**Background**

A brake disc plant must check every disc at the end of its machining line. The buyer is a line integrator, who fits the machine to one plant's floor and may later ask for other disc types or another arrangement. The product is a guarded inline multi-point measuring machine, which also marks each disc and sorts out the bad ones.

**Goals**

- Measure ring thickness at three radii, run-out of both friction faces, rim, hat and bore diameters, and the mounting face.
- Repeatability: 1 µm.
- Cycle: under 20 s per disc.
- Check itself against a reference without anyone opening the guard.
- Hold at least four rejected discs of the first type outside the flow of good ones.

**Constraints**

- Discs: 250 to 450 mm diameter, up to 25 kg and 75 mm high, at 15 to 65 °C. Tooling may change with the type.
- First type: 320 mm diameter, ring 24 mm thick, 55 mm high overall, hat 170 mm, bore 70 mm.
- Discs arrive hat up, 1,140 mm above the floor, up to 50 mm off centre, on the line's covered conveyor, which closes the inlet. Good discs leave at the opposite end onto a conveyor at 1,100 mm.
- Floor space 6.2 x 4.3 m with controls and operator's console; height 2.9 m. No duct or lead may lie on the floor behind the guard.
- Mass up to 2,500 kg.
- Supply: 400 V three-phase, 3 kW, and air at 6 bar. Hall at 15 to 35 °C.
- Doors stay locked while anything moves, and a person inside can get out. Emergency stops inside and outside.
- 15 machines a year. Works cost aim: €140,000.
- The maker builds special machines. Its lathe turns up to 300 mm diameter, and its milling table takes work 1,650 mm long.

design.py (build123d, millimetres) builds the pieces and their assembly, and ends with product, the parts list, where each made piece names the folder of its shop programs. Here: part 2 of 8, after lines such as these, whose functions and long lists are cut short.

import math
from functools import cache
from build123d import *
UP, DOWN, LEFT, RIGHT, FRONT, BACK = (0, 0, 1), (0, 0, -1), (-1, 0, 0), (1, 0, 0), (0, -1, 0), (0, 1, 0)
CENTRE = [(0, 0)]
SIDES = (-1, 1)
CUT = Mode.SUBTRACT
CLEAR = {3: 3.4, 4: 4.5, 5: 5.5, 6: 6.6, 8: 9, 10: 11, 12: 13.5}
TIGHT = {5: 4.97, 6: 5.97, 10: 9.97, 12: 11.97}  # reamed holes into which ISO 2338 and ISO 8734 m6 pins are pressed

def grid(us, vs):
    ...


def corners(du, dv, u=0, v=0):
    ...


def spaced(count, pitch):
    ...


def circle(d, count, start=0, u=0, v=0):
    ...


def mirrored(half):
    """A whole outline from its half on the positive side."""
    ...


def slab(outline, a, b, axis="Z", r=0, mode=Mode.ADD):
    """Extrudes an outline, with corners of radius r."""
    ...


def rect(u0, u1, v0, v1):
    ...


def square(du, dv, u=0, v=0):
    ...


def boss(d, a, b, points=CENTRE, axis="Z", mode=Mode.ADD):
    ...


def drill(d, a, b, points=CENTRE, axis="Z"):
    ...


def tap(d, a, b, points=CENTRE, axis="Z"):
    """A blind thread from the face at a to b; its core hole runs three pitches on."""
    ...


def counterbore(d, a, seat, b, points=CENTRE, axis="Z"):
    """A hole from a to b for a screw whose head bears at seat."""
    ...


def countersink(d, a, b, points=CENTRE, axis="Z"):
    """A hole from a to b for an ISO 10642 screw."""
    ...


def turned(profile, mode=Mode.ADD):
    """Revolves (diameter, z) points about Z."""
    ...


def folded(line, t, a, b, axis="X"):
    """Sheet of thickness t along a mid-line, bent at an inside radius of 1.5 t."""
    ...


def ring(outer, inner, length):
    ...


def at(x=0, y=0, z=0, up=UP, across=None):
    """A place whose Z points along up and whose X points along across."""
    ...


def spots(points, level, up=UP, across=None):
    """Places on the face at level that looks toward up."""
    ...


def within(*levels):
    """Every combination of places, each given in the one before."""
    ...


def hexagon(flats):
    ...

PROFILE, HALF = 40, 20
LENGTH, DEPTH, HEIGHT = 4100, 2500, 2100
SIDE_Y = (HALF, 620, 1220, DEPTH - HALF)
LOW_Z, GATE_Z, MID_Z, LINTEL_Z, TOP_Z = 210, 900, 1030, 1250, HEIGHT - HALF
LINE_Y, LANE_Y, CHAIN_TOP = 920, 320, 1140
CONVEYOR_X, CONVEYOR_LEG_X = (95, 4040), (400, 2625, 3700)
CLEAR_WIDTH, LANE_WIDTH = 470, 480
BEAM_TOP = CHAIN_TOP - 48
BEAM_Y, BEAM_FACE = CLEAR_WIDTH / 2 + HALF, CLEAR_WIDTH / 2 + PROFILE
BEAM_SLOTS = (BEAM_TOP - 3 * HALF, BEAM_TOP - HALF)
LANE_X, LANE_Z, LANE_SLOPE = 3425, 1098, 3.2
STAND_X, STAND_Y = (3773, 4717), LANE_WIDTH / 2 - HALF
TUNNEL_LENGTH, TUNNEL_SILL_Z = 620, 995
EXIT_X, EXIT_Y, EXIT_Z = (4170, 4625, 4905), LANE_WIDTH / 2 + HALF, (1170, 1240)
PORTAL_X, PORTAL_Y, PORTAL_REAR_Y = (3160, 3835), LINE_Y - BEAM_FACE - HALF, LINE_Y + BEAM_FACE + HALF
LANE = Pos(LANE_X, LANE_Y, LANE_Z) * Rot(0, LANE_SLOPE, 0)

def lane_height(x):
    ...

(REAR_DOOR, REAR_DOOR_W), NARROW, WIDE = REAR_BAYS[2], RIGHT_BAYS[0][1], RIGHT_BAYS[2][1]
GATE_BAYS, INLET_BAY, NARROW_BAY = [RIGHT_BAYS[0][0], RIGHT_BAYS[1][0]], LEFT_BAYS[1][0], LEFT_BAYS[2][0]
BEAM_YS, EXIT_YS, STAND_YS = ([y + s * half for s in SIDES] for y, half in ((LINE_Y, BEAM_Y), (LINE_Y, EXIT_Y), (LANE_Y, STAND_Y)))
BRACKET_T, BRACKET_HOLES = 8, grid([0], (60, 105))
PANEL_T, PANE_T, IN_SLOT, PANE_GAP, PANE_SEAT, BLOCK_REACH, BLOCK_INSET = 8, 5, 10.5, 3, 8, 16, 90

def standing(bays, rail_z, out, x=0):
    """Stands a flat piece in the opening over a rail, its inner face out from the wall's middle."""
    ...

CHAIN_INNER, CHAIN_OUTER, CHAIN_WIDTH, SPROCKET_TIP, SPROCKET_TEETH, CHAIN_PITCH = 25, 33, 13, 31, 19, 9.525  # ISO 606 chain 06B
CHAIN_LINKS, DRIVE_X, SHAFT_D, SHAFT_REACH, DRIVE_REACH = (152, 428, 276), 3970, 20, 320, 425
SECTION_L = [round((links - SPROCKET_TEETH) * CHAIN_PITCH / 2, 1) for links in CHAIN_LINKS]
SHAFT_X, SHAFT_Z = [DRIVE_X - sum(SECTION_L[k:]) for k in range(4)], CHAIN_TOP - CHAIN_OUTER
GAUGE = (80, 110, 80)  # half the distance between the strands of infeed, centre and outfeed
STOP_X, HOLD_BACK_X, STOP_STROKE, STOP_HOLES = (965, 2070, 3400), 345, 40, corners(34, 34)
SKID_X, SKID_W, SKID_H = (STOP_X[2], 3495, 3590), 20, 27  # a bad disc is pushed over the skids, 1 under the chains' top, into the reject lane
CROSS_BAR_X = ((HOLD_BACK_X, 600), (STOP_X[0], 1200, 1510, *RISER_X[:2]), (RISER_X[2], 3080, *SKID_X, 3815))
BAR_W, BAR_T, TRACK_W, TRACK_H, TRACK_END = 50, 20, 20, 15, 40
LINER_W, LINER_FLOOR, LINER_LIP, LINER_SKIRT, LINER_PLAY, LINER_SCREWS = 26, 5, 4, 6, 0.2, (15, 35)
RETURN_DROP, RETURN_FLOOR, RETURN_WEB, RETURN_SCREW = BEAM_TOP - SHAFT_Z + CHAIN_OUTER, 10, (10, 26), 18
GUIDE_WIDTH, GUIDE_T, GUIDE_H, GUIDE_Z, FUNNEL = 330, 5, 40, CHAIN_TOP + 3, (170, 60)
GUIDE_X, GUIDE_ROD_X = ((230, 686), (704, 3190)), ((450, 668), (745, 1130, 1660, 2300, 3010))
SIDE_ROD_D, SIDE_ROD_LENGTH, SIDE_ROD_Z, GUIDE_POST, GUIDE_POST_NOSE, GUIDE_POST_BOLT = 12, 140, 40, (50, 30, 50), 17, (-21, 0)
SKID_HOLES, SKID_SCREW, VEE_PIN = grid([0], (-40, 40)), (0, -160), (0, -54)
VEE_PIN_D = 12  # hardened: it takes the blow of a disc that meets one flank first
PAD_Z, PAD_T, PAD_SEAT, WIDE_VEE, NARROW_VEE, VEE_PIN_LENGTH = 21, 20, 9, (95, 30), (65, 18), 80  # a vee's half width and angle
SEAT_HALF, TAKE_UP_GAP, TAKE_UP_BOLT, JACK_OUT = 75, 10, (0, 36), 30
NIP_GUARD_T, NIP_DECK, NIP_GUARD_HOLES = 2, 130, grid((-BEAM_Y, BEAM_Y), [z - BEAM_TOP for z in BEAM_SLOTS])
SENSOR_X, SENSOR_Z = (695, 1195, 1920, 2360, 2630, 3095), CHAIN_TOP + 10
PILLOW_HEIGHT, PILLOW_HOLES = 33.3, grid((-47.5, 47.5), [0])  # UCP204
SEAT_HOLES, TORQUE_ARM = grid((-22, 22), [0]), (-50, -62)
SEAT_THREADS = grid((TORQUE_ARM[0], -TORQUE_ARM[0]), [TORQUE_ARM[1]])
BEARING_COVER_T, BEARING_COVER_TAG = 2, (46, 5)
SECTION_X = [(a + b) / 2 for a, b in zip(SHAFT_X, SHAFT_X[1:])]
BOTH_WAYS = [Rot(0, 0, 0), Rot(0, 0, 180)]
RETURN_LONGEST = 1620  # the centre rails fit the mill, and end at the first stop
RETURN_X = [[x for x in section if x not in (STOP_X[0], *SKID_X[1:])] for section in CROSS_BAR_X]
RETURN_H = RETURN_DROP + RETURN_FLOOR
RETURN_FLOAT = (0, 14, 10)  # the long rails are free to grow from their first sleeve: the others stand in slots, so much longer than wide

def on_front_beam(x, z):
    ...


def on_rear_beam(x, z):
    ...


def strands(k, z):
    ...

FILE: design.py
def make_cross_bar():
    with BuildPart() as part:
        slab(square(BAR_W, 2 * BEAM_FACE), 0, BAR_T)
        drill(CLEAR[8], 0, BAR_T, grid([0], (-BEAM_Y, BEAM_Y)))
        drill(CLEAR[6], 0, BAR_T, grid([0], [s * g for s in SIDES for g in GAUGE[:2]]) + [*SKID_HOLES, SKID_SCREW])
        drill(6, 0, BAR_T, grid([0], [s * (g + RETURN_SCREW) for s in SIDES for g in GAUGE[:2]]))
        drill(22, 0, BAR_T)
        drill(VEE_PIN_D + 0.2, 0, BAR_T, [VEE_PIN])
        countersink(5, BAR_T, 0, STOP_HOLES)
    return part.part


def track_half(k):
    return SECTION_L[k] / 2 - TRACK_END


def liner_screws(k):
    return [(x - track_half(k), 0) for x in LINER_SCREWS]


def track(k):
    with BuildPart() as part:
        slab(square(2 * track_half(k), TRACK_W), 0, TRACK_H)
        drill(6, 0, TRACK_H, [(x - SECTION_X[k], 0) for x in CROSS_BAR_X[k]])
        drill(4, 0, TRACK_H, liner_screws(k))
    return part.part


def liner(k):
    """It straddles its track and holds the chain between two lips. Screwed at its first end only, it is free to grow."""
    groove, seat = CHAIN_WIDTH / 2 + LINER_PLAY, (TRACK_W + LINER_PLAY) / 2
    top, half = LINER_FLOOR + LINER_LIP, track_half(k)
    with BuildPart() as part:
        slab(mirrored([(seat, 0), (seat, -LINER_SKIRT), (LINER_W / 2, -LINER_SKIRT), (LINER_W / 2, top), (groove, top), (groove, LINER_FLOOR)]), -half, half)
        countersink(4, LINER_FLOOR, 0, [(v, u) for u, v in liner_screws(k)], "Y")
    return part.part


def liners(k):
    return within(strands(k, BEAM_TOP + BAR_T + TRACK_H), at(up=RIGHT))


def return_holes(k, first=0):
    return grid([RETURN_SCREW], [s * (x - SECTION_X[k]) for x in RETURN_X[k][first:] for s in SIDES])


def return_rail(k):
    """It hangs under the cross bars and carries the slack run; cut alike from both ends, it serves either side"""
    groove, (inner, outer), half = CHAIN_WIDTH / 2 + 2 * LINER_PLAY, RETURN_WEB, min(track_half(k), RETURN_LONGEST / 2)
    lip, bottom = LINER_LIP - RETURN_DROP, -RETURN_H
    with BuildPart() as part:
        slab([(-inner, bottom), (outer, bottom), (outer, 0), (inner, 0), (inner, lip), (groove, lip), (groove, -RETURN_DROP), (-groove, -RETURN_DROP), (-groove, lip), (-inner, lip)], -half, half)
        drill(CLEAR[8], bottom, 0, return_holes(k), "Y")
        if RETURN_FLOAT[k]:
            with BuildSketch(Plane.XZ):
                with Locations(*return_holes(k, first=1)):
                    SlotCenterToCenter(RETURN_FLOAT[k], CLEAR[8], rotation=90)
            extrude(amount=RETURN_H, mode=CUT)
    return part.part


def return_rails(k):
    return within(Pos(SECTION_X[k], LINE_Y, BEAM_TOP), BOTH_WAYS, at(0, GAUGE[k], 0, RIGHT))


def guide(k, side):
    """The front funnel is the rear one turned over."""
    return at(GUIDE_X[k][0], LINE_Y + side * (GUIDE_WIDTH + GUIDE_T) / 2, GUIDE_Z, UP if k else (0, 0, side))


def side_rods(k, side):
    return spots(grid(GUIDE_ROD_X[k], [BEAM_TOP + SIDE_ROD_Z]), LINE_Y + side * (GUIDE_WIDTH / 2 + GUIDE_T), (0, side, 0))


def guide_posts(k, side):
    return [Pos(x, LINE_Y + side * BEAM_Y, BEAM_TOP) * BOTH_WAYS[1 - k] for x in GUIDE_ROD_X[k]]


GUIDE_POSTS = [post for k in range(2) for side in SIDES for post in guide_posts(k, side)]


def make_inner_skid():
    with BuildPart() as part:
        slab(square(SKID_W, 2 * GAUGE[2] - LINER_W - 4), 0, SKID_H)
        tap(6, 0, 12, SKID_HOLES)
    return part.part


def make_outer_skid():
    with BuildPart() as part:
        slab(rect(-SKID_W / 2, SKID_W / 2, LANE_Y + LANE_WIDTH / 2 + 6 - LINE_Y, -GAUGE[2] - LINER_W / 2 - 2), 0, SKID_H)
        tap(6, 0, 12, [SKID_SCREW])
        counterbore(8, SKID_H, 15, 0, [(0, -BEAM_Y)])
    return part.part


def make_infeed_track():
    return track(0)


def make_centre_track():
    return track(1)


def make_outfeed_track():
    return track(2)


def make_infeed_liner():
    return liner(0)


def make_centre_liner():
    return liner(1)


def make_outfeed_liner():
    return liner(2)


def make_infeed_return_rail():
    return return_rail(0)


def make_centre_return_rail():
    return return_rail(1)


def make_outfeed_return_rail():
    return return_rail(2)


def make_infeed_guide():
    (start, end), (run, flare) = GUIDE_X[0], FUNNEL
    with BuildPart() as part:
        folded([(0, flare), (run, 0), (end - start, 0)], GUIDE_T, -GUIDE_H / 2, GUIDE_H / 2, "Z")
    return part.part


def make_centre_guide():
    start, end = GUIDE_X[1]
    with BuildPart() as part:
        slab(square(GUIDE_T, GUIDE_H), 0, end - start, "X")
        drill(16, -GUIDE_T, GUIDE_T, [(x - start, SENSOR_Z - GUIDE_Z) for x in SENSOR_X if x > start], "Y")
    return part.part


@cache
def make_side_rod():
    with BuildPart() as part:
        boss(SIDE_ROD_D, 0, SIDE_ROD_LENGTH)
    return part.part


@cache
def make_guide_post():
    length, width, height = GUIDE_POST
    with BuildPart() as part:
        slab(rect(GUIDE_POST_NOSE - length, GUIDE_POST_NOSE, -width / 2, width / 2), 0, height)
        drill(SIDE_ROD_D + 0.2, -width / 2, width / 2, [(0, SIDE_ROD_Z)], "Y")
        drill(6, 0, GUIDE_POST_NOSE, [(0, SIDE_ROD_Z)], "X")
        counterbore(8, height, SIDE_ROD_Z, 0, [GUIDE_POST_BOLT])
    return part.part


def make_take_up():
    with BuildPart() as part:
        slab([(0, 0), (50, 0), (50, BRACKET_T), (BRACKET_T, BRACKET_T), (BRACKET_T, PROFILE), (0, PROFILE)], -15, 15, "X")
        drill(CLEAR[8], 0, BRACKET_T, [TAKE_UP_BOLT])
        drill(8, 0, BRACKET_T, [(0, JACK_OUT)], "Y")
    return part.part


def make_nip_guard():
    """Screwed to the beams' ends. Its apron closes the gate under the discs' way, and its deck leaves only the chains open"""
    middle, top = NIP_GUARD_T / 2, BAR_T + TRACK_H + LINER_FLOOR + LINER_LIP
    shaft = DRIVE_X - CONVEYOR_X[1]
    with BuildPart() as part:
        folded([(middle, GATE_Z - BEAM_TOP), (middle, top - middle), (-NIP_DECK, top - middle)], NIP_GUARD_T, 1 - BEAM_FACE, BEAM_FACE - 1, "Y")
        for s in SIDES:
            for width, end in ((LINER_W + 4, shaft - TRACK_END + 2), (CHAIN_WIDTH + 4, shaft + CHAIN_INNER + 3)):
                slab(rect(-NIP_DECK, end, s * GAUGE[2] - width / 2, s * GAUGE[2] + width / 2), 0, top, mode=CUT)
        drill(CLEAR[8], 0, NIP_GUARD_T, NIP_GUARD_HOLES, "X")
    return part.part


def make_chain(k):
    with BuildPart() as part:  # the links are drawn as one band
        for outer, width, mode in ((CHAIN_OUTER, CHAIN_WIDTH, Mode.ADD), (SPROCKET_TIP, 5.8, CUT), (CHAIN_INNER, CHAIN_WIDTH, CUT)):
            with BuildSketch(Plane.XZ):
                SlotCenterToCenter(SECTION_L[k], 2 * outer)
            extrude(amount=width / 2, both=True, mode=mode)
    return part.part


@cache
def make_sprocket():
    with BuildPart() as part:
        boss(2 * SPROCKET_TIP, -2.65, 2.65)
        drill(6.5, -3, 3, circle(CHAIN_PITCH / math.sin(math.pi / SPROCKET_TEETH), SPROCKET_TEETH))
        boss(40, 0, 24)
        drill(SHAFT_D, -3, 24)
        drill(6, 0, 20, [(0, 16)], "X")
    return part.part


@cache
def make_conveyor_shaft():
    with BuildPart() as part:
        boss(SHAFT_D, -SHAFT_REACH, SHAFT_REACH, axis="Y")
    return part.part


def key_at(y, z, height, mode=Mode.ADD):
    """The outline of a DIN 6885 key, 6 x 6 x 50."""
    with BuildSketch(Plane((0, y, z))) as sketch:
        SlotOverall(50, 6, rotation=90)
    extrude(sketch.sketch, height, mode=mode)


KEY_Y, KEY_Z = BEAM_FACE + 105, SHAFT_D / 2 - 3.5


def make_drive_shaft():
    with BuildPart() as part:
        boss(SHAFT_D, -SHAFT_REACH, DRIVE_REACH, axis="Y")
        key_at(KEY_Y, KEY_Z, 6, CUT)
    return part.part


def make_drive_key():
    with BuildPart() as part:
        key_at(0, 0, 6)
    return part.part


def make_bearing_seat():
    top = SHAFT_Z - PILLOW_HEIGHT - BEAM_SLOTS[0]
    with BuildPart() as part:
        slab(rect(-SEAT_HALF, SEAT_HALF, top - 60, top), 0, PROFILE)
        counterbore(8, PROFILE, 18, 0, SEAT_HOLES)
        tap(10, top, top - 18, [(u, HALF) for u, _ in PILLOW_HOLES], "Y")
        tap(8, PROFILE, PROFILE - 17, shifted(SEAT_THREADS, 0, SHAFT_Z - BEAM_SLOTS[0]))
    return part.part


def make_bearing_cover():
    middle = BEARING_COVER_T / 2
    with BuildPart() as part:
        folded([(-78, middle), (50, middle), (50, -PROFILE)], BEARING_COVER_T, -SEAT_HALF, SEAT_HALF)
        drill(42, 0, BEARING_COVER_T)
        drill(CLEAR[8], 0, BEARING_COVER_T, [*SEAT_THREADS, BEARING_COVER_TAG])
    return part.part


@cache
def make_pillow_block():
    with BuildPart() as part:
        slab(square(127, 38), -PILLOW_HEIGHT, 14 - PILLOW_HEIGHT, "Y", r=10)
        slab(mirrored([(38, 14 - PILLOW_HEIGHT), (31, 6)]), -10, 10)
        boss(64, -12.5, 12.5)
        boss(6, 30, 40, axis="Y")
        drill(32.1, -13, 13)
        drill(CLEAR[10], -PILLOW_HEIGHT, 0, PILLOW_HOLES, "Y")
    return part.part


@cache
def make_pillow_insert():
    with BuildPart() as part:
        turned([(SHAFT_D, -12.5), (32, -12.5), (32, 12.6), (36, 12.6), (36, 22), (SHAFT_D, 22)])
        drill(6, 0, 18, [(0, 17.5)], "X")
    return part.part


def make_gearmotor():
    """Worm gear of 40 centres with its motor below"""
    with BuildPart() as part:
        slab(rect(-50, 72, -50, 50), 68, 142, r=10)
        slab(rect(-65, -30, -75, -25), 40, 50, r=6)
        slab(rect(-48, -30, -48, -25), 50, 68)
        boss(70, -75, -50, [(40, 105)], "Y")
        boss(124, -280, -75, [(40, 105)], "Y")
        slab(rect(0, 80, -170, -90), 150, 205, r=6)
        drill(35.1, 68, 142)
        drill(CLEAR[8], 40, 50, [TORQUE_ARM])
    return part.part


def make_gearmotor_hub():
    with BuildPart() as part:
        boss(35, 66, 144)
        boss(40, 54, 67.9)
        drill(SHAFT_D, 54, 144)
        slab(rect(-3, 3, 0, KEY_Z + 6.2), 54, 144, mode=CUT)
        drill(6, 0, 20, [(0, 60)], "X")
    return part.part


def make_stop_cylinder():
    with BuildPart() as part:
        slab(square(46, 46), -85, 0, r=4)
        drill(20.1, -75, 0)
        drill(5, -14, 0, STOP_HOLES)
    return part.part


def make_stop_piston():
    with BuildPart() as part:
        boss(20, -75, PAD_Z)
        drill(6, PAD_Z - 14, PAD_Z)
    return part.part


def make_stop_pad():
    with BuildPart() as part:
        turned([(0, 0), (30, 0), (30, PAD_T - 1), (28, PAD_T), (0, PAD_T)])
        counterbore(6, PAD_T, PAD_SEAT, 0)
    return part.part


def vee(setback, reach, degrees):
    """The chains draw the disc into the vee, which centres it setback before the piston; the pin keeps the vee square"""
    angle, throat = math.radians(degrees), DISC_D / 2 + 3 - setback
    apex = DISC_D / 2 / math.cos(angle) - setback
    half = [((apex - throat) / math.tan(angle), throat), (reach, apex - reach * math.tan(angle)), (reach, 22)]
    with BuildPart() as part:
        slab([(v, u) for u, v in mirrored(half)][::-1], 0, PAD_T, r=7)
        counterbore(6, PAD_T, PAD_SEAT, 0)
        drill(TIGHT[VEE_PIN_D], 0, PAD_T, [VEE_PIN])
    return part.part


def make_stop_vee():
    return vee(STOP_X[1] - SPINDLE_X, *WIDE_VEE)


def make_marking_vee():
    return vee(STOP_X[2] - PORTAL_X[0] - MARKER_X, *NARROW_VEE)


def make_sensor_holder():
    with BuildPart() as part:
        slab(rect(-12, 12, -45, SENSOR_Z - BEAM_SLOTS[1] + 13), 0, 4, r=4)
        drill(CLEAR[8], 0, 4)
        drill(12, 0, 4, [(0, SENSOR_Z - BEAM_SLOTS[1])])
    return part.part


@cache
def make_tag():
    with BuildPart() as part:
        slab(rect(-23, 23, -9, 35), 0, 1, r=2)
        drill(CLEAR[8], 0, 1)
    return part.part


def make_light_sensor():
    with BuildPart() as part:
        turned([(0, -43), (12, -43), (12, 18), (9, 18), (9, 28), (0, 28)])
        slab(hexagon(17), 0, 4)
    return part.part


# ---------------------------------------------------------------- Guided cylinders and the thermometer's bridge

GUIDED, GUIDED_RODS, YOKE_T = (140, 60), grid((-36, 36), [0]), 12
GUIDED_FACE_HOLES, GUIDED_SIDE_HOLES, YOKE_HOLES = corners(122, 42), grid((-58, 58), (40, 140)), grid((-42, 42), [0])
BRIDGE_X, BRIDGE_Z, BRIDGE_T, UPRIGHT_T, THERMOMETER_STROKE = 590, 1275, 20, 15, 80
BRIDGE_HOLES, UPRIGHT_HOLES = corners(70, 2 * BEAM_FACE + UPRIGHT_T), grid([0], (0, PROFILE))
THERMOMETER = Pos(BRIDGE_X, LINE_Y, BRIDGE_Z + BRIDGE_T)
UPRIGHTS = [side(BRIDGE_X, BEAM_SLOTS[0]) for side in (on_front_beam, on_rear_beam)]


def make_guided_cylinder(stroke):
    with BuildPart() as part:
        slab(square(*GUIDED), 0, stroke + 120, r=5)
        drill(16.1, 0, stroke + 120, GUIDED_RODS)
        drill(12.1, 0, stroke + 60)
        drill(8, 0, 16, GUIDED_FACE_HOLES)
        drill(CLEAR[8], -GUIDED[1] / 2, GUIDED[1] / 2, GUIDED_SIDE_HOLES, "Y")
    return part.part


def make_guided_yoke(stroke):
    with BuildPart() as part:
        slab(square(100, 36), -YOKE_T, 0, r=4)
        boss(16, 0, stroke + 170, GUIDED_RODS)
        boss(12, 0, stroke + 60)
        drill(6, -YOKE_T, -1, YOKE_HOLES + CENTRE)
    return part.part


def make_bridge_upright():
    top = BRIDGE_Z - BEAM_SLOTS[0]
    with BuildPart() as part:
        slab(rect(-50, 50, -HALF, top), 0, UPRIGHT_T)
        drill(CLEAR[8], 0, UPRIGHT_T, UPRIGHT_HOLES)
        tap(6, top, top - 17, [(u, UPRIGHT_T / 2) for u, _ in BRIDGE_HOLES[::2]], "Y")
    return part.part


def make_bridge():
    with BuildPart() as part:
        slab(square(150, 2 * (BEAM_FACE + UPRIGHT_T)), -BRIDGE_T, 0, r=3)
        slab(square(106, 42), -BRIDGE_T, 0, r=7, mode=CUT)
        drill(CLEAR[8], -BRIDGE_T, 0, GUIDED_FACE_HOLES)
        drill(CLEAR[6], -BRIDGE_T, 0, BRIDGE_HOLES)
    return part.part


def make_thermometer():
    with BuildPart() as part:
        turned([(0, -45), (10, -45), (10, -42), (6, -42), (6, -30), (16, -30), (16, 0), (6, 0), (6, 9), (0, 9)])
    return part.part


# ---------------------------------------------------------------- Roller lanes and tunnels
# In a lane, X runs down the slope and the rollers' axes lie at z = 0.

ROLLER_D, CHANNEL_T, CHANNEL_TOP, CHANNEL_BOTTOM, CHANNEL_FLANGE, FLANGE_HOLE = 32, 4, 34, -75, 42, 28
LANE_PITCH, LANE_ROLLERS, LANE_LENGTH = 45, 36, 1600
END_SCREW_Z, BUFFER_D, BUFFERS = 22, 30, grid((-20, 20), [33])
EXIT_PITCH, EXIT_ROLLERS, EXIT_LENGTH, EXIT_START = 65, 10, 630, 4050
ROLLER_LENGTH = LANE_WIDTH - 2 * CHANNEL_T
EXIT_LANE = Pos(EXIT_START, LINE_Y, CHAIN_TOP - ROLLER_D / 2 - 2) * Rot(0, LANE_SLOPE, 0)
PIVOT_Z, PIVOT_CLAMP, EXIT_FIXING_Z = -185, (PROFILE, 45), -45
STRIP_LENGTH, STRIP_T, STRIP_Z, STRIP_HOLES = 1420, 6, 26, grid((-675, -225, 225, 675), [0])
FACING_T, FACING_BOTTOM, FACING_SEAM = 1, -55, (LANE_ROLLERS / 2 - 4) * LANE_PITCH
SENSOR_RAIL, SENSOR_RAIL_AT, SENSOR_RAIL_HOLES = (410, 20, 8), (-535, -28), grid((-190, 190), [0])


def down_lane(x, start, z):
    """How far down a lane a point at height z lies, if it is at x in the cell."""
    slope = math.radians(LANE_SLOPE)
    return round((x - start - z * math.sin(slope)) / math.cos(slope), 1)


LANE_MIDDLE, EXIT_MIDDLE = LANE * Pos(LANE_LENGTH / 2, 0), EXIT_LANE * Pos(EXIT_LENGTH / 2, 0)
LANE_AXLES, EXIT_AXLES = [LANE_MIDDLE * Pos(x, 0) for x in spaced(LANE_ROLLERS, LANE_PITCH)], [EXIT_MIDDLE * Pos(x, 0) for x in spaced(EXIT_ROLLERS, EXIT_PITCH)]
CHANNEL_SIDES, AXLE_ENDS = within(BOTH_WAYS, Pos(0, -LANE_WIDTH / 2)), within(BOTH_WAYS, at(0, -LANE_WIDTH / 2, 0, FRONT))
ROLLER_ENDS = within(BOTH_WAYS, at(0, -ROLLER_LENGTH / 2, 0, BACK))
STRIPS = within(LANE_MIDDLE, BOTH_WAYS, at(0, -ROLLER_LENGTH / 2, STRIP_Z, BACK))
FACING = LANE_MIDDLE * AXLE_ENDS[0]
FACED_ENDS = [AXLE_ENDS[0] * Pos(0, 0, FACING_T), AXLE_ENDS[1]]
TAGGED_AXLES = within([LANE_AXLES[4], LANE_AXLES[9]], FACED_ENDS[0])
PIVOT_X = [down_lane(x - HALF, LANE_X, PIVOT_Z) for x in STAND_X]
PIVOT_FLANGE_HOLES = grid((HALF - 30, HALF + 30), [FLANGE_HOLE])
FRONT_PIVOTS, REAR_PIVOTS = ([LANE * Pos(x, s * LANE_WIDTH / 2, PIVOT_Z) for x in PIVOT_X] for s in SIDES)
PIVOT_FIXINGS = [at(*(pivot.position + Vector(u, 0, v)), way, UP) for pivots, way in ((FRONT_PIVOTS, FRONT), (REAR_PIVOTS, BACK)) for pivot in pivots for u, v in ((0, 0), PIVOT_CLAMP)]
PIVOT_BOLTS = [LANE * Pos(x + u, s * (LANE_WIDTH / 2 - v), CHANNEL_BOTTOM) for x in PIVOT_X for s in SIDES for u, v in PIVOT_FLANGE_HOLES]
EXIT_FIXING_X = [down_lane(x, EXIT_START, EXIT_FIXING_Z) for x in EXIT_X[:2]]
EXIT_FIXINGS = [at(*(EXIT_LANE * Pos(x, s * LANE_WIDTH / 2, EXIT_FIXING_Z)).position, (0, -s, 0), UP) for x in EXIT_FIXING_X for s in SIDES]
APRON_T, APRON_GAP, APRON_HOLES = 4, 6, grid((-180, 180), [-HALF])
APRON = standing(GATE_BAYS[0], GATE_Z, -HALF - APRON_T, NARROW / 2)
APRON_FIXINGS = within(APRON, spots(APRON_HOLES, APRON_T, DOWN))


def channel(length, axles):
    low = CHANNEL_BOTTOM + CHANNEL_T / 2
    folded([(CHANNEL_T / 2, CHANNEL_TOP), (CHANNEL_T / 2, low), (CHANNEL_FLANGE, low)], CHANNEL_T, -length / 2, length / 2)
    drill(CLEAR[8], 0, CHANNEL_T, grid(axles, [0]), "Y")


def make_lane_channel():
    with BuildPart() as part:
        channel(LANE_LENGTH, spaced(LANE_ROLLERS, LANE_PITCH))
        drill(CLEAR[8], 0, CHANNEL_T, grid(spaced(2, (LANE_ROLLERS - 1) * LANE_PITCH), [END_SCREW_Z]), "Y")
        drill(4, 0, CHANNEL_T, [(u, STRIP_Z) for u, _ in STRIP_HOLES], "Y")
        drill(6, 0, CHANNEL_T, shifted(SENSOR_RAIL_HOLES, *SENSOR_RAIL_AT), "Y")
        drill(CLEAR[8], CHANNEL_BOTTOM, 0, [(s * (x + u - LANE_LENGTH / 2), v) for x in PIVOT_X for u, v in PIVOT_FLANGE_HOLES for s in SIDES])
    return part.part


def facing(start, end, holes):
    """A sheet on the lane's front, under the heads of the axles' screws."""
    with BuildPart() as part:
        slab(rect(start, end, FACING_BOTTOM, CHANNEL_TOP), 0, FACING_T, r=1)
        drill(CLEAR[8], 0, FACING_T, [(x, 0) for x in spaced(LANE_ROLLERS, LANE_PITCH) if start < x < end] + holes)
        drill(CLEAR[5], 0, FACING_T, [(x, STRIP_Z) for x, _ in STRIP_HOLES if start < x < end])  # clear the tips of the wear strip's screws
    return part.part


def make_lane_facing():
    return facing(-LANE_LENGTH / 2, FACING_SEAM - 0.5, shifted(SENSOR_RAIL_HOLES, *SENSOR_RAIL_AT))


def make_lane_end_facing():
    return facing(FACING_SEAM + 0.5, LANE_LENGTH / 2, [(spaced(LANE_ROLLERS, LANE_PITCH)[-1], END_SCREW_Z)])


def make_sensor_rail():
    with BuildPart() as part:
        slab(square(*SENSOR_RAIL[:2]), 0, SENSOR_RAIL[2])
        drill(CLEAR[6], 0, SENSOR_RAIL[2], SENSOR_RAIL_HOLES)
    return part.part


def make_exit_channel():
    with BuildPart() as part:
        channel(EXIT_LENGTH, spaced(EXIT_ROLLERS, EXIT_PITCH))
        drill(CLEAR[8], 0, CHANNEL_T, [(s * (x - EXIT_LENGTH / 2), EXIT_FIXING_Z) for x in EXIT_FIXING_X for s in SIDES], "Y")
    return part.part


@cache
def make_roller():
    length = ROLLER_LENGTH
    with BuildPart() as part:  # tube, bearings and axle are drawn as one
        turned([(0, 18), (8, 18), (8, 0), (14, 0), (14, 3), (ROLLER_D, 3), (ROLLER_D, length - 3), (14, length - 3), (14, length), (8, length), (8, length - 18), (0, length - 18)])
    return part.part


def make_wear_strip():
    with BuildPart() as part:
        slab(square(STRIP_LENGTH, 16), 0, STRIP_T)
        countersink(4, STRIP_T, 0, STRIP_HOLES)
    return part.part


def make_lane_apron():
    """Screwed to the gate's rail from inside, it keeps an arm from passing under the reject lane to the sprockets"""
    level = round(lane_height(LENGTH - PROFILE)) - GATE_Z - HALF - APRON_GAP
    half, tongue = NARROW / 2 - APRON_GAP, LANE_WIDTH / 2 - CHANNEL_FLANGE - APRON_GAP
    with BuildPart() as part:
        slab(mirrored([(half, -PROFILE), (half, level + CHANNEL_BOTTOM), (tongue, level + CHANNEL_BOTTOM), (tongue, level - ROLLER_D / 2)]), 0, APRON_T, r=4)
        drill(CLEAR[8], 0, APRON_T, APRON_HOLES)
    return part.part


def make_end_stop():
    with BuildPart() as part:
        slab(rect(-10, 10, -12, 48), -ROLLER_LENGTH / 2, ROLLER_LENGTH / 2, "Y")
        for s in SIDES:
            tap(8, s * ROLLER_LENGTH / 2, s * (ROLLER_LENGTH / 2 - 16), grid([0], (0, END_SCREW_Z)), "Y")
        drill(8, -10, 10, BUFFERS, "X")
    return part.part


def make_buffer():
    with BuildPart() as part:
        turned([(0, -20), (8, -20), (8, 0), (BUFFER_D, 0), (BUFFER_D, BUFFER_D - 2), (BUFFER_D - 4, BUFFER_D), (0, BUFFER_D)])
    return part.part


@cache
def make_front_pivot_plate():
    top = CHANNEL_BOTTOM - PIVOT_Z
    with BuildPart() as part:
        folded([(-CHANNEL_T / 2, -18), (-CHANNEL_T / 2, top - CHANNEL_T / 2), (CHANNEL_FLANGE, top - CHANNEL_T / 2)], CHANNEL_T, HALF - 48, HALF + 48)
        drill(CLEAR[8], -CHANNEL_T, 0, axis="Y")
        drill(CLEAR[8], 0, top, PIVOT_FLANGE_HOLES)
        with BuildSketch(Plane.XZ):
            with BuildLine(mode=Mode.PRIVATE):
                swing = CenterArc((0, 0), math.hypot(*PIVOT_CLAMP), 38, 55)
            SlotArc(swing, CLEAR[8])
        extrude(amount=CHANNEL_T, mode=CUT)
    return part.part


def make_rear_pivot_plate():
    front = make_front_pivot_plate()
    with BuildPart() as part:
        mirror(front, Plane.XZ)
    return part.part


SHELF, SHELF_SIZE, SHELF_T = Pos(LENGTH + 290, (SIDE_Y[0] + SIDE_Y[1]) / 2, LINTEL_Z + HALF), (560, 630), 5
SHELF_HOLES, PRINTER_FEET = corners(510, SIDE_Y[1] - SIDE_Y[0]), corners(340, 250, 20, 75)
SHELF_BRACKET, SHELF_BRACKET_DROP = at(EXIT_X[1] - PROFILE, SIDE_Y[1] + HALF, LINTEL_Z - HALF, DOWN), LINTEL_Z - HALF - EXIT_Z[0]
SHELF_BRACKET_FIXINGS = [at(0, HALF), at(0, 0, SHELF_BRACKET_DROP, BACK)]
EXIT_ROOF = Pos((EXIT_X[0] + EXIT_X[2]) / 2, LINE_Y, EXIT_Z[1] + HALF)
EXIT_ROOF_HOLES = corners(560, 2 * EXIT_Y)
LOCK_SCREW_INSET = 45
LOCK_SCREWS = (spots(grid([LENGTH - HALF + LOCK_SCREW_INSET], (TUNNEL_SILL_Z, LINTEL_Z)), 0, FRONT)
               + spots(grid([LENGTH + TUNNEL_LENGTH - HALF], (TUNNEL_SILL_Z + LOCK_SCREW_INSET, LINTEL_Z - LOCK_SCREW_INSET)), 0, FRONT, UP)
               + spots([(EXIT_X[0] + LOCK_SCREW_INSET, EXIT_Z[0]), *grid([EXIT_X[2] - LOCK_SCREW_INSET], EXIT_Z)], EXIT_YS[0] - HALF, FRONT))
RAIL_PAD = at(EXIT_X[2] - 138, EXIT_YS[0] - HALF, EXIT_Z[1], FRONT)
PRINTER_FACE = Plane((-38, -260, 35), x_dir=RIGHT, z_dir=(0, -math.cos(math.radians(14)), math.sin(math.radians(14))))
PRINTER = SHELF * Pos(0, 0, SHELF_T)
PRINTER_SCREEN, PRINTER_SCREEN_AT, PRINTER_LOCK_AT = (222, 142), (-5, 250), (155, 212)


def make_shelf():
    with BuildPart() as part:
        slab(square(*SHELF_SIZE), 0, SHELF_T, r=5)
        drill(CLEAR[8], 0, SHELF_T, SHELF_HOLES + PRINTER_FEET)
        slab(square(90, 60, -SHELF_SIZE[0] / 2, 170), 0, SHELF_T, r=10, mode=CUT)  # the printer's leads pass here
    return part.part


def make_shelf_bracket():
    """Carries the shelf's rear rail on the exit frame"""
    with BuildPart() as part:
        slab([(0, 0), (PROFILE, 0), (PROFILE, BRACKET_T), (BRACKET_T, BRACKET_T), (BRACKET_T, 2 * PROFILE), (0, 2 * PROFILE)], -18, 18, "X")
        drill(CLEAR[8], 0, BRACKET_T, [(0, HALF)])
        drill(CLEAR[8], 0, BRACKET_T, [(0, SHELF_BRACKET_DROP)], "Y")
    return part.part


def make_exit_roof():
    with BuildPart() as part:
        slab(square(EXIT_X[2] - EXIT_X[0] - PROFILE - 4, 2 * EXIT_Y + 36), 0, PANE_T, r=5)
        drill(CLEAR[8], 0, PANE_T, EXIT_ROOF_HOLES)
    return part.part


def make_rail_pad():
    with BuildPart() as part:
        slab(square(80, 32), 0, 4, r=2)
    return part.part


def make_printer_cabinet():
    with BuildPart() as part:
        slab(rect(-190, 235, -90, 240), 8, 335, r=4)
        slab(rect(-188, 233, -88, 238), 335, 337, r=4)
        slab(rect(-190, 235, -90, 240), 337, 375, r=4)
        boss(30, 0, 8, PRINTER_FEET)
        drill(8, 0, 14, PRINTER_FEET)
    return part.part


def make_printer_front():
    low, high = PRINTER_FACE.origin, PRINTER_FACE.from_local_coords((0, 385))
    with BuildPart() as part:
        slab([(-90, 10), (-225, 10), (low.Y, low.Z), (high.Y, high.Z), (-90, high.Z)], -225, 150, "X")
        with BuildSketch(PRINTER_FACE):
            with Locations(PRINTER_SCREEN_AT):
                Rectangle(*PRINTER_SCREEN)
            with Locations(PRINTER_LOCK_AT):
                Circle(10)
        extrude(amount=-8, mode=CUT)
    return part.part


def make_screen(width, height):
    with BuildPart() as part:
        slab(square(width - 3, height - 3), 0, 3)
    return part.part


def make_printer_lock():
    with BuildPart() as part:
        boss(20, 0, 10)
        slab(square(3, 12), 6, 10, mode=CUT)
    return part.part


# ---------------------------------------------------------------- Measuring station: base and lift
# The station's origin is on the floor, under the spindle.

SPINDLE_X = 1820
STATION = Pos(SPINDLE_X, LINE_Y, 0)
TUBE, TUBE_WALL, TUBE_R, BASE_X, BASE_Y, BASE_TOP, BASE_LOW_Z = 100, 8, 12, (-660, 660), (-260, 460), 680, 250
MOUNT_H, FOOT_PLATE_T, SUPPORT_H, PLATE_T = 50, 20, 31, 49  # plates that carry guides are ground on both faces, to 1 under stock
SUPPORTS = [(-290, -150), (290, -150), (0, BASE_Y[1])]
PLATE_Z = BASE_TOP + SUPPORT_H + PLATE_T
BASE_LEGS = within(STATION, spots(grid(BASE_X, BASE_Y), 0))
PLATE = STATION * Pos(0, 0, PLATE_Z)
LIFT_Z, LIFT_T, LIFT_STROKE, LIFT_EDGE = 1060, 19, 200, -210
LIFT = STATION * Pos(0, 0, LIFT_Z)
# The ram pushes well inside the four rods, so that all four stop washers seat
ROD_D, ROD_SEAT, LIFT_RODS, RAM = 25, 4, grid((-150, 100), (-185, 150)), (-25, -75)
BUSH_D, BUSH_LENGTH, BUSH_FLANGE, BUSH_HOLES = 40, 112, 8, circle(51, 4, 45)  # LMF25L
PLATE_CLAMP_HOLES, LIFT_CLAMP_HOLES, PLATE_EARTH = corners(720, 680, 0, 150), grid((-190, 115), (-100, 100)), (300, 495)
# ISO 15552, 63 bore: centring boss, rod end M16 x 1.5 x 32, and the rod's shoulder 37 out, which is ordered 75 longer
RAM_HOLES, RAM_BOSS, RAM_THREAD, RAM_PITCH, RAM_THREAD_L, RAM_OUT = corners(56.5, 56.5), 45, 16, 1.5, 32, 37 + 75
RAM_SHOULDER = PLATE_Z - PLATE_T + RAM_OUT + LIFT_STROKE - LIFT_Z + LIFT_T
ROD_TOP = ROD_SEAT - LIFT_T
ROD_LENGTH = LIFT_Z + ROD_TOP - PLATE_Z - BUSH_FLANGE + BUSH_LENGTH
COLUMN, COLUMN_WALL, COLUMN_FACE, COLUMN_FOOT_T, HEAD_TOP, COLUMN_CAP_T = (240, 180), 12, 285, 29, 1810, 5
COLUMN_Y, COLUMN_Z = COLUMN_FACE + COLUMN[1] / 2, PLATE_Z + COLUMN_FOOT_T
COLUMN_BOLTS, COLUMN_DOWELS = grid((-148, 148), (-115, -40, 40, 115)), grid((-148, 148), [0])
COLUMN_FOOT = PLATE * Pos(0, COLUMN_Y)
# Two combs grip the lift's leads (y, diameter) at the ends of their loop
COMB_LEADS, COMB_HOLES, COMB_X, COMB_REACH, COMB_Z, COMB_T = ((58, 8), (71, 6), (105, 5), (84, 8)), grid([0], (60, 84)), -345, 52, 30, 8
COMBS = [LIFT * at(LIFT_EDGE, 0, -LIFT_T / 2, LEFT, UP), PLATE * Pos(COMB_X, 0)]


def shifted(points, u, v):
    return [(u + a, v + b) for a, b in points]


def base_tube(length):
    with BuildPart() as part:
        slab(square(TUBE, TUBE), 0, length, r=TUBE_R)
        slab(square(TUBE - 2 * TUBE_WALL, TUBE - 2 * TUBE_WALL), 0, length, r=TUBE_R - TUBE_WALL, mode=CUT)
    return part.part


def make_base_leg():
    return base_tube(BASE_TOP - MOUNT_H - FOOT_PLATE_T)


def make_base_long_tube():
    return base_tube(BASE_X[1] - BASE_X[0] - TUBE)


def make_base_cross_tube():
    return base_tube(BASE_Y[1] - BASE_Y[0] - TUBE)


def make_base_foot():
    with BuildPart() as part:
        slab(square(TUBE + 20, TUBE + 20), 0, FOOT_PLATE_T, r=10)
        drill(20, 0, FOOT_PLATE_T)
    return part.part


def make_levelling_mount():
    with BuildPart() as part:
        turned([(0, 0), (120, 0), (120, 15), (90, 30), (20, 32), (20, MOUNT_H + 45), (0, MOUNT_H + 45)])
        slab(hexagon(30), 32, MOUNT_H)
    return part.part


def make_support():
    with BuildPart() as part:
        turned([(0, 0), (60, 0), (60, SUPPORT_H - 2), (56, SUPPORT_H), (0, SUPPORT_H)])
        drill(12, 0, SUPPORT_H)
    return part.part


def make_station_plate():
    with BuildPart() as part:
        slab(rect(-400, 400, -230, 530), -PLATE_T, 0, r=30)
        drill(70, -PLATE_T, 0)
        counterbore(12, 0, -15, -PLATE_T, SUPPORTS)
        drill(BUSH_D, -PLATE_T, 0, LIFT_RODS)
        tap(5, 0, -12, [p for rod in LIFT_RODS for p in shifted(BUSH_HOLES, *rod)])
        drill(RAM_BOSS + 1, -PLATE_T, 0, [RAM])
        counterbore(8, 0, -15, -PLATE_T, shifted(RAM_HOLES, *RAM))
        tap(12, 0, -24, shifted(COLUMN_BOLTS, 0, COLUMN_Y))
        drill(TIGHT[10], -PLATE_T, 0, shifted(COLUMN_DOWELS, 0, COLUMN_Y))
        tap(5, 0, -12, shifted(COMB_HOLES, COMB_X, 0))
        tap(8, 0, -14, [PLATE_EARTH])
        drill(CLEAR[6], -PLATE_T, 0, PLATE_CLAMP_HOLES)  # hold it on the mill
    return part.part


def make_cable_comb():
    with BuildPart() as part:
        slab(rect(-COMB_REACH, 9, 50, 94), 0, COMB_T)
        slab(rect(50, 114, 0, COMB_Z + 9), -COMB_REACH, 11 - COMB_REACH, "X", r=3)
        for y, d in COMB_LEADS:
            drill(d, -COMB_REACH, 0, [(y, COMB_Z)], "X")
            slab(square(0.7 * d, 10, y, COMB_Z + 5), -COMB_REACH, 0, "X", mode=CUT)
        drill(CLEAR[5], 0, COMB_T, COMB_HOLES)
    return part.part


def make_ball_bushing():
    with BuildPart() as part:
        turned([(ROD_D + 0.04, BUSH_FLANGE - BUSH_LENGTH), (BUSH_D - 0.02, BUSH_FLANGE - BUSH_LENGTH), (BUSH_D - 0.02, 0), (62, 0), (62, BUSH_FLANGE), (ROD_D + 0.04, BUSH_FLANGE)])
        drill(CLEAR[5], 0, BUSH_FLANGE, BUSH_HOLES)
    return part.part


def make_guide_rod():
    with BuildPart() as part:
        boss(ROD_D, -ROD_LENGTH, 0)
        tap(10, 0, -22)
        tap(10, -ROD_LENGTH, 22 - ROD_LENGTH)
    return part.part


def make_stop_washer():
    """Four of these meet the bushings and set the measuring height, 5 before the cylinder's own end."""
    with BuildPart() as part:
        turned([(CLEAR[10], 0), (38, 0), (38, 7), (36, 8), (CLEAR[10], 8)])
    return part.part


def make_lift_cylinder():
    with BuildPart() as part:
        slab(square(75, 75), -130, 0, r=8)
        slab(square(70, 70), -380, -130, r=20)
        slab(square(75, 75), -420, -380, r=8)
        boss(RAM_BOSS, 0, 28)
        drill(20.1, -380, 28)
        drill(8, -18, 0, RAM_HOLES)
    return part.part

def make_lift_piston():
    with BuildPart() as part:
        boss(20, RAM_SHOULDER - RAM_OUT - 380, RAM_SHOULDER)
        boss(RAM_THREAD, RAM_SHOULDER, RAM_SHOULDER + RAM_THREAD_L)
    return part.part


def make_ram_nut():
    with BuildPart() as part:
        slab(hexagon(24), -8, 0)
        drill(RAM_THREAD, -8, 0)
    return part.part


# ---------------------------------------------------------------- Spindle and centring
# Heights are measured from the top of the lift plate.
# For another disc type (250 to 450) the side guides are reset, and rest head, collet, probe holders, master, fork, vees, stop pad and pusher change.
# Only the set for this disc is drawn

DISC_Z, DISC_D, RING_T, HAT_D, HAT_INNER, HAT_H, HAT_T, DISC_BORE = 1270, 320, 24, 170, 150, 55, 14, 70
JOURNAL, BEARING_D, BEARING_W, SPACER_L = 60, 95, 18, 48  # 7012
HOUSING_D, HOUSING_H, HOUSING_FLANGE_T, CAP_T = 130, 155, 16, 12
SHOULDER_Z = HOUSING_H - 4 * BEARING_W - SPACER_L
SPACER_Z = SHOULDER_Z + 2 * BEARING_W
NOSE_D, NOSE_Z, PILOT_H, TAIL_Z = 100, 182, 8, -70  # the tooling pilot is 60 h5
REST_H = DISC_Z + HAT_H - HAT_T - LIFT_Z - NOSE_Z
COLLET_H, CONE_Z, CONE_H, CONE_D, COLLET_NECK, CENTRING_STROKE = 66, 42, 18, 42, 44.5, 5
CONE_ANGLE = 16  # to the axis: too steep to lock itself
CONE_TAPER = 2 * math.tan(math.radians(CONE_ANGLE))
COLLET_D, SLIT_W, SLIT_ROOT, PULL_RESERVE = DISC_BORE - 0.15, 2, 17, 2
CAP_SPIGOT, CAP_GAP = 4, 1  # the spigot bears on the outer rings, and the flange stays clear of the housing whatever their width
HOUSING_PILOT, HOUSING_PILOT_H, TAIL_HOLE = 100, 4, JOURNAL + 2
HOUSING_BOLTS, CAP_SCREWS, RING_POSTS = circle(150, 6, 30), circle(114, 3, 60), circle(114, 3)
REST_SCREWS, COLLET_SCREWS, ENCODER_SCREWS, CENTRING_SCREWS = circle(86, 3), circle(30, 3), grid((-62, 62), [0]), circle(65, 4, 45)
ENCODER_T, PULLEY_W, BIG_PULLEY, SMALL_PULLEY, BELT_CENTRES = 20, 24, 88, 43.4, 161  # HTD 5M, 56 and 28 teeth
GEAR_HOLES, GEAR_PILOT, GEAR_SHAFT_L, GEAR_LENGTH = circle(52, 4, 45), 40, 35, 70  # size 60 planetary gearbox
GEAR_SLOT, GEAR_WELL, GEAR_SINK, GEAR_MOUNT_T, GEAR_MOUNT_HOLES = (5, 6), 62, 10, 17, corners(44, 90)
TETHER_T = 1
PROBE_RING_Z, PROBE_RING_T, FACE_PROBE_R, FACE_PROBE_ANGLES = 193, 14, 69, (60, 180, 300)
JUNCTION_HOLES, LIFT_JUNCTION = grid((-44, 44), [0]), (-107, 0)  # between the chains, with all that is cabled on the lift
GEAR_MOUNT = LIFT * at(-BELT_CENTRES, 0, -LIFT_T)
SPINDLE_GEAR = GEAR_MOUNT * Pos(0, 0, -GEAR_SINK)
COLLET = LIFT * Pos(0, 0, NOSE_Z + PILOT_H)
CENTRING = LIFT * at(0, 0, TAIL_Z, DOWN)


def make_lift_plate():
    with BuildPart() as part:
        slab(rect(LIFT_EDGE, 135, -215, 180), -LIFT_T, 0, r=20)
        drill(TAIL_HOLE, -LIFT_T, 0)
        drill(HOUSING_PILOT, -HOUSING_PILOT_H - 1, 0)
        drill(10, -LIFT_T, 0, HOUSING_BOLTS)
        drill(CLEAR[10], -LIFT_T, 0, LIFT_RODS)
        drill(ROD_D, -LIFT_T, ROD_TOP, LIFT_RODS)
        drill(RAM_THREAD, -LIFT_T, 0, [RAM])
        tap(4, -LIFT_T, 11 - LIFT_T, ENCODER_SCREWS)
        tap(4, 0, -11, shifted([(v, u) for u, v in JUNCTION_HOLES], *LIFT_JUNCTION))
        tap(5, LIFT_EDGE, LIFT_EDGE + 12, shifted([(v, u) for u, v in COMB_HOLES], 0, -LIFT_T / 2), "X")
        drill(CLEAR[6], -LIFT_T, 0, LIFT_CLAMP_HOLES)  # hold it on the mill
        with BuildSketch(Plane((-BELT_CENTRES, 0, 0))):  # slots, to tension the belt
            SlotCenterToCenter(GEAR_SLOT[0], GEAR_WELL)
            with Locations(*GEAR_MOUNT_HOLES):
                SlotCenterToCenter(*GEAR_SLOT)
        extrude(amount=-LIFT_T, mode=CUT)
    return part.part


def make_gear_mount():
    """Slides under the lift plate, and sinks the gearbox until its shaft reaches the belt."""
    with BuildPart() as part:
        slab(square(74, 106), -GEAR_MOUNT_T, 0, r=8)
        drill(GEAR_WELL, -GEAR_SINK, 0)
        drill(GEAR_PILOT, -GEAR_MOUNT_T, 0)
        drill(CLEAR[5], -GEAR_MOUNT_T, 0, GEAR_HOLES)
        drill(5, -GEAR_MOUNT_T, 0, GEAR_MOUNT_HOLES)
    return part.part


def make_spindle_housing():
    top, pilot = HOUSING_H + CAP_SPIGOT - CAP_GAP, HOUSING_PILOT - 0.02
    with BuildPart() as part:
        turned([(86, -HOUSING_PILOT_H), (pilot, -HOUSING_PILOT_H), (pilot, 0), (168, 0), (170, 1), (170, HOUSING_FLANGE_T), (HOUSING_D, HOUSING_FLANGE_T), (HOUSING_D, top - 1), (HOUSING_D - 2, top),
                (BEARING_D + 1, top), (BEARING_D, top - 1), (BEARING_D, SHOULDER_Z), (86, SHOULDER_Z)])
        drill(CLEAR[10], 0, HOUSING_FLANGE_T, HOUSING_BOLTS)
        tap(5, top, top - 14, CAP_SCREWS + RING_POSTS)
    return part.part


def make_spindle_shaft():
    flange_z, top = HOUSING_H + CAP_T + 0.5, NOSE_Z + PILOT_H
    with BuildPart() as part:
        turned([(17, TAIL_Z), (38, TAIL_Z), (40, TAIL_Z + 1), (40, TAIL_Z + PULLEY_W), (48, TAIL_Z + PULLEY_W), (50, TAIL_Z + PULLEY_W + 1), (50, SHOULDER_Z - 15),
                (JOURNAL - 3, SHOULDER_Z - 15), (JOURNAL, SHOULDER_Z - 13.5), (JOURNAL, HOUSING_H), (70, HOUSING_H), (70, flange_z - 0.5), (71, flange_z), (NOSE_D, flange_z),
                (NOSE_D, NOSE_Z), (JOURNAL - 0.01, NOSE_Z), (JOURNAL - 0.01, top - 1), (JOURNAL - 2, top), (17, top)])
        drill(6, flange_z, NOSE_Z, REST_SCREWS)
        tap(5, top, top - 12, COLLET_SCREWS)
    return part.part


@cache
def make_bearing_ring(outer, inner, width):
    with BuildPart() as part:
        boss(outer, 0, width)
        drill(inner, 0, width)
        chamfer(part.edges().filter_by(GeomType.CIRCLE), width / 18)
    return part.part


def make_inner_spacer():
    return ring(70, JOURNAL + 0.2, SPACER_L)


def make_outer_spacer():
    return ring(BEARING_D - 0.2, 85, SPACER_L)


def make_spindle_nut():
    with BuildPart() as part:  # KMK 12
        turned([(JOURNAL, 0), (73, 0), (80, 2), (80, 13), (JOURNAL, 13)])
        for u, v in circle(81, 4):
            slab(square(7, 7, u, v), 0, 13, mode=CUT)
    return part.part


def make_spindle_cap():
    """Clamps the outer rings; the gaps round the collar and under the flange are the labyrinth."""
    with BuildPart() as part:
        turned([(85, 0), (BEARING_D - 0.04, 0), (BEARING_D - 0.04, CAP_SPIGOT), (HOUSING_D, CAP_SPIGOT), (HOUSING_D, CAP_T - 1), (HOUSING_D - 2, CAP_T), (70.6, CAP_T), (70.6, 2), (85, 2)])
        drill(CLEAR[5], 0, CAP_T, CAP_SCREWS + RING_POSTS)
    return part.part


def make_rest_head():
    with BuildPart() as part:
        turned([(JOURNAL + 2, 0), (NOSE_D, 0), (NOSE_D, REST_H), (DISC_BORE + 2, REST_H), (DISC_BORE + 2, REST_H - 8), (DISC_BORE, REST_H - 9), (JOURNAL + 2, REST_H - 9), (JOURNAL + 2, 20), (JOURNAL, 19), (JOURNAL, 1)])
        counterbore(6, REST_H, REST_H - 20, 0, REST_SCREWS)
        drill(24, -NOSE_D / 2, 0, [(0, 34)], "Y")  # lets dust out
    return part.part


def make_collet():
    """Drawn free, with the cone just seated; a further 0.3 of pull spreads its four fingers into the bore"""
    with BuildPart() as part:
        turned([(17, 0), (JOURNAL - 0.02, 0), (JOURNAL - 0.02, 8), (COLLET_NECK, 8), (COLLET_NECK, CONE_Z - 4), (JOURNAL - 0.02, CONE_Z - 4), (JOURNAL - 0.02, COLLET_H - 12), (COLLET_D, COLLET_H - 12), (COLLET_D, COLLET_H - 1.5),
                (COLLET_D - 3, COLLET_H), (CONE_D + CONE_TAPER * (COLLET_H - CONE_Z), COLLET_H), (CONE_D, CONE_Z), (CONE_D, 8), (17, 8)])
        drill(CLEAR[5], 0, 8, COLLET_SCREWS)
        for slit in (square(80, SLIT_W), square(SLIT_W, 80)):
            slab(slit, SLIT_ROOT, COLLET_H, mode=CUT)
    return part.part


def make_centring_cone():
    with BuildPart() as part:
        turned([(0, 0), (CONE_D, 0), (CONE_D + CONE_TAPER * (CONE_H - 4), CONE_H - 4), (CONE_D + CONE_TAPER * (CONE_H - 4), CONE_H), (0, CONE_H)])
        counterbore(8, CONE_H, CONE_H / 2, 0)
    return part.part


def make_drawbar():
    length = NOSE_Z + PILOT_H + CONE_Z - TAIL_Z - PULL_RESERVE
    with BuildPart() as part:
        boss(16, 0, length)
        tap(8, 0, 18)
        tap(8, length, length - 18)
    return part.part


def make_centring_cylinder():
    with BuildPart() as part:
        turned([(12.1, 0), (76, 0), (76, 8), (52, 8), (52, 50), (14, 50), (14, 75), (0, 75), (0, 35), (12.1, 35)])
        drill(CLEAR[5], 0, 8, CENTRING_SCREWS)
    return part.part


def make_centring_piston():
    with BuildPart() as part:
        boss(12, 0, 34.9)
        boss(8, -14, 0)
    return part.part


def make_encoder():
    """It rides on the spindle; a spring ring, its stator coupling, only keeps it from turning."""
    top = -2 * TETHER_T
    with BuildPart() as part:
        boss(100, -TETHER_T, 0)
        slab(square(140, 16), -TETHER_T, 0, r=4)
        drill(80, -TETHER_T, 0)
        boss(8, top, -TETHER_T, grid([0], (-45, 45)))
        boss(100, top - ENCODER_T, top)
        drill(60.1, top - ENCODER_T, top)
        drill(CLEAR[4], -TETHER_T, 0, ENCODER_SCREWS)
    return part.part


def make_spindle_pulley():
    with BuildPart() as part:  # teeth left off
        boss(BIG_PULLEY, 0, PULLEY_W)
        drill(40, 0, PULLEY_W)
        drill(5, 0, 14, CENTRING_SCREWS)
        for axis in "XY":
            drill(5, 0, BIG_PULLEY / 2, [(0, PULLEY_W - 4)], axis)
    return part.part


def make_motor_pulley():
    with BuildPart() as part:  # teeth left off
        turned([(14, -1), (48, -1), (48, 0.5), (SMALL_PULLEY, 0.5), (SMALL_PULLEY, 16.5), (48, 16.5), (48, 18), (30, 18), (30, 32), (14, 32)])
        slab(rect(0, 9.3, -2.5, 2.5), -1, 32, mode=CUT)  # DIN 6885, 5 x 5
        drill(5, -15, 0, [(0, 25)], "X")
    return part.part


def make_spindle_belt():
    lean = math.asin((BIG_PULLEY - SMALL_PULLEY) / 2 / BELT_CENTRES)
    with BuildPart() as part:
        for back, mode in ((1.7, Mode.ADD), (0, CUT)):
            wheels = ((0, BIG_PULLEY / 2 + back), (-BELT_CENTRES, SMALL_PULLEY / 2 + back))
            big, small = ([(x - r * math.sin(lean), s * r * math.cos(lean)) for s in SIDES] for x, r in wheels)
            with BuildSketch():
                with BuildLine():
                    ThreePointArc(big[0], (wheels[0][1], 0), big[1])
                    Line(big[1], small[1])
                    ThreePointArc(small[1], (-BELT_CENTRES - wheels[1][1], 0), small[0])
                    Line(small[0], big[0])
                make_face()
            extrude(amount=15, mode=mode)
    return part.part


SERVO_HOLES, SERVO_PILOT, SERVO_SHAFT, SERVO_FLANGE_T = circle(70, 4, 45), 50, 14, 8  # 60 mm servo flange
SERVO_LENGTH = {"radial": 90, "spindle": 108, "head": 140}


def make_planetary_gearbox():
    with BuildPart() as part:
        boss(60, 0, GEAR_LENGTH - 22)
        slab(square(60, 60), GEAR_LENGTH - 22, GEAR_LENGTH, r=4)
        boss(GEAR_PILOT - 0.02, -3, 0)
        drill(17.1, -3, 30)
        drill(26.1, 30, GEAR_LENGTH)
        drill(SERVO_PILOT, GEAR_LENGTH - 4, GEAR_LENGTH)
        drill(5, 0, 12, GEAR_HOLES)
        drill(5, GEAR_LENGTH - 14, GEAR_LENGTH, SERVO_HOLES)
    return part.part


def make_gearbox_output():
    with BuildPart() as part:
        boss(17, -5, 30)
        boss(14, -GEAR_SHAFT_L, 0)
        slab(rect(0, 9, -2.5, 2.5), 2 - GEAR_SHAFT_L, 27 - GEAR_SHAFT_L)
    return part.part


@cache
def make_servo(kind):
    length = SERVO_LENGTH[kind]
    with BuildPart() as part:
        slab(square(60, 60), 0, length, r=4)
        for u, v in corners(52, 52):
            slab(square(14, 14, u, v), SERVO_FLANGE_T, length, mode=CUT)
        boss(SERVO_PILOT - 0.02, -3, 0)
        boss(14, 28, 40, grid((-9, 9), [length - 15]), "X")  # power and encoder sockets
        drill(SERVO_SHAFT + 0.1, -3, 40)
        drill(CLEAR[5], 0, SERVO_FLANGE_T, SERVO_HOLES)
    return part.part


@cache
def make_servo_shaft():
    with BuildPart() as part:
        boss(SERVO_SHAFT, -30, 40)
    return part.part


def make_ring_post():
    return ring(10, 6, PROBE_RING_Z - HOUSING_H - CAP_T)
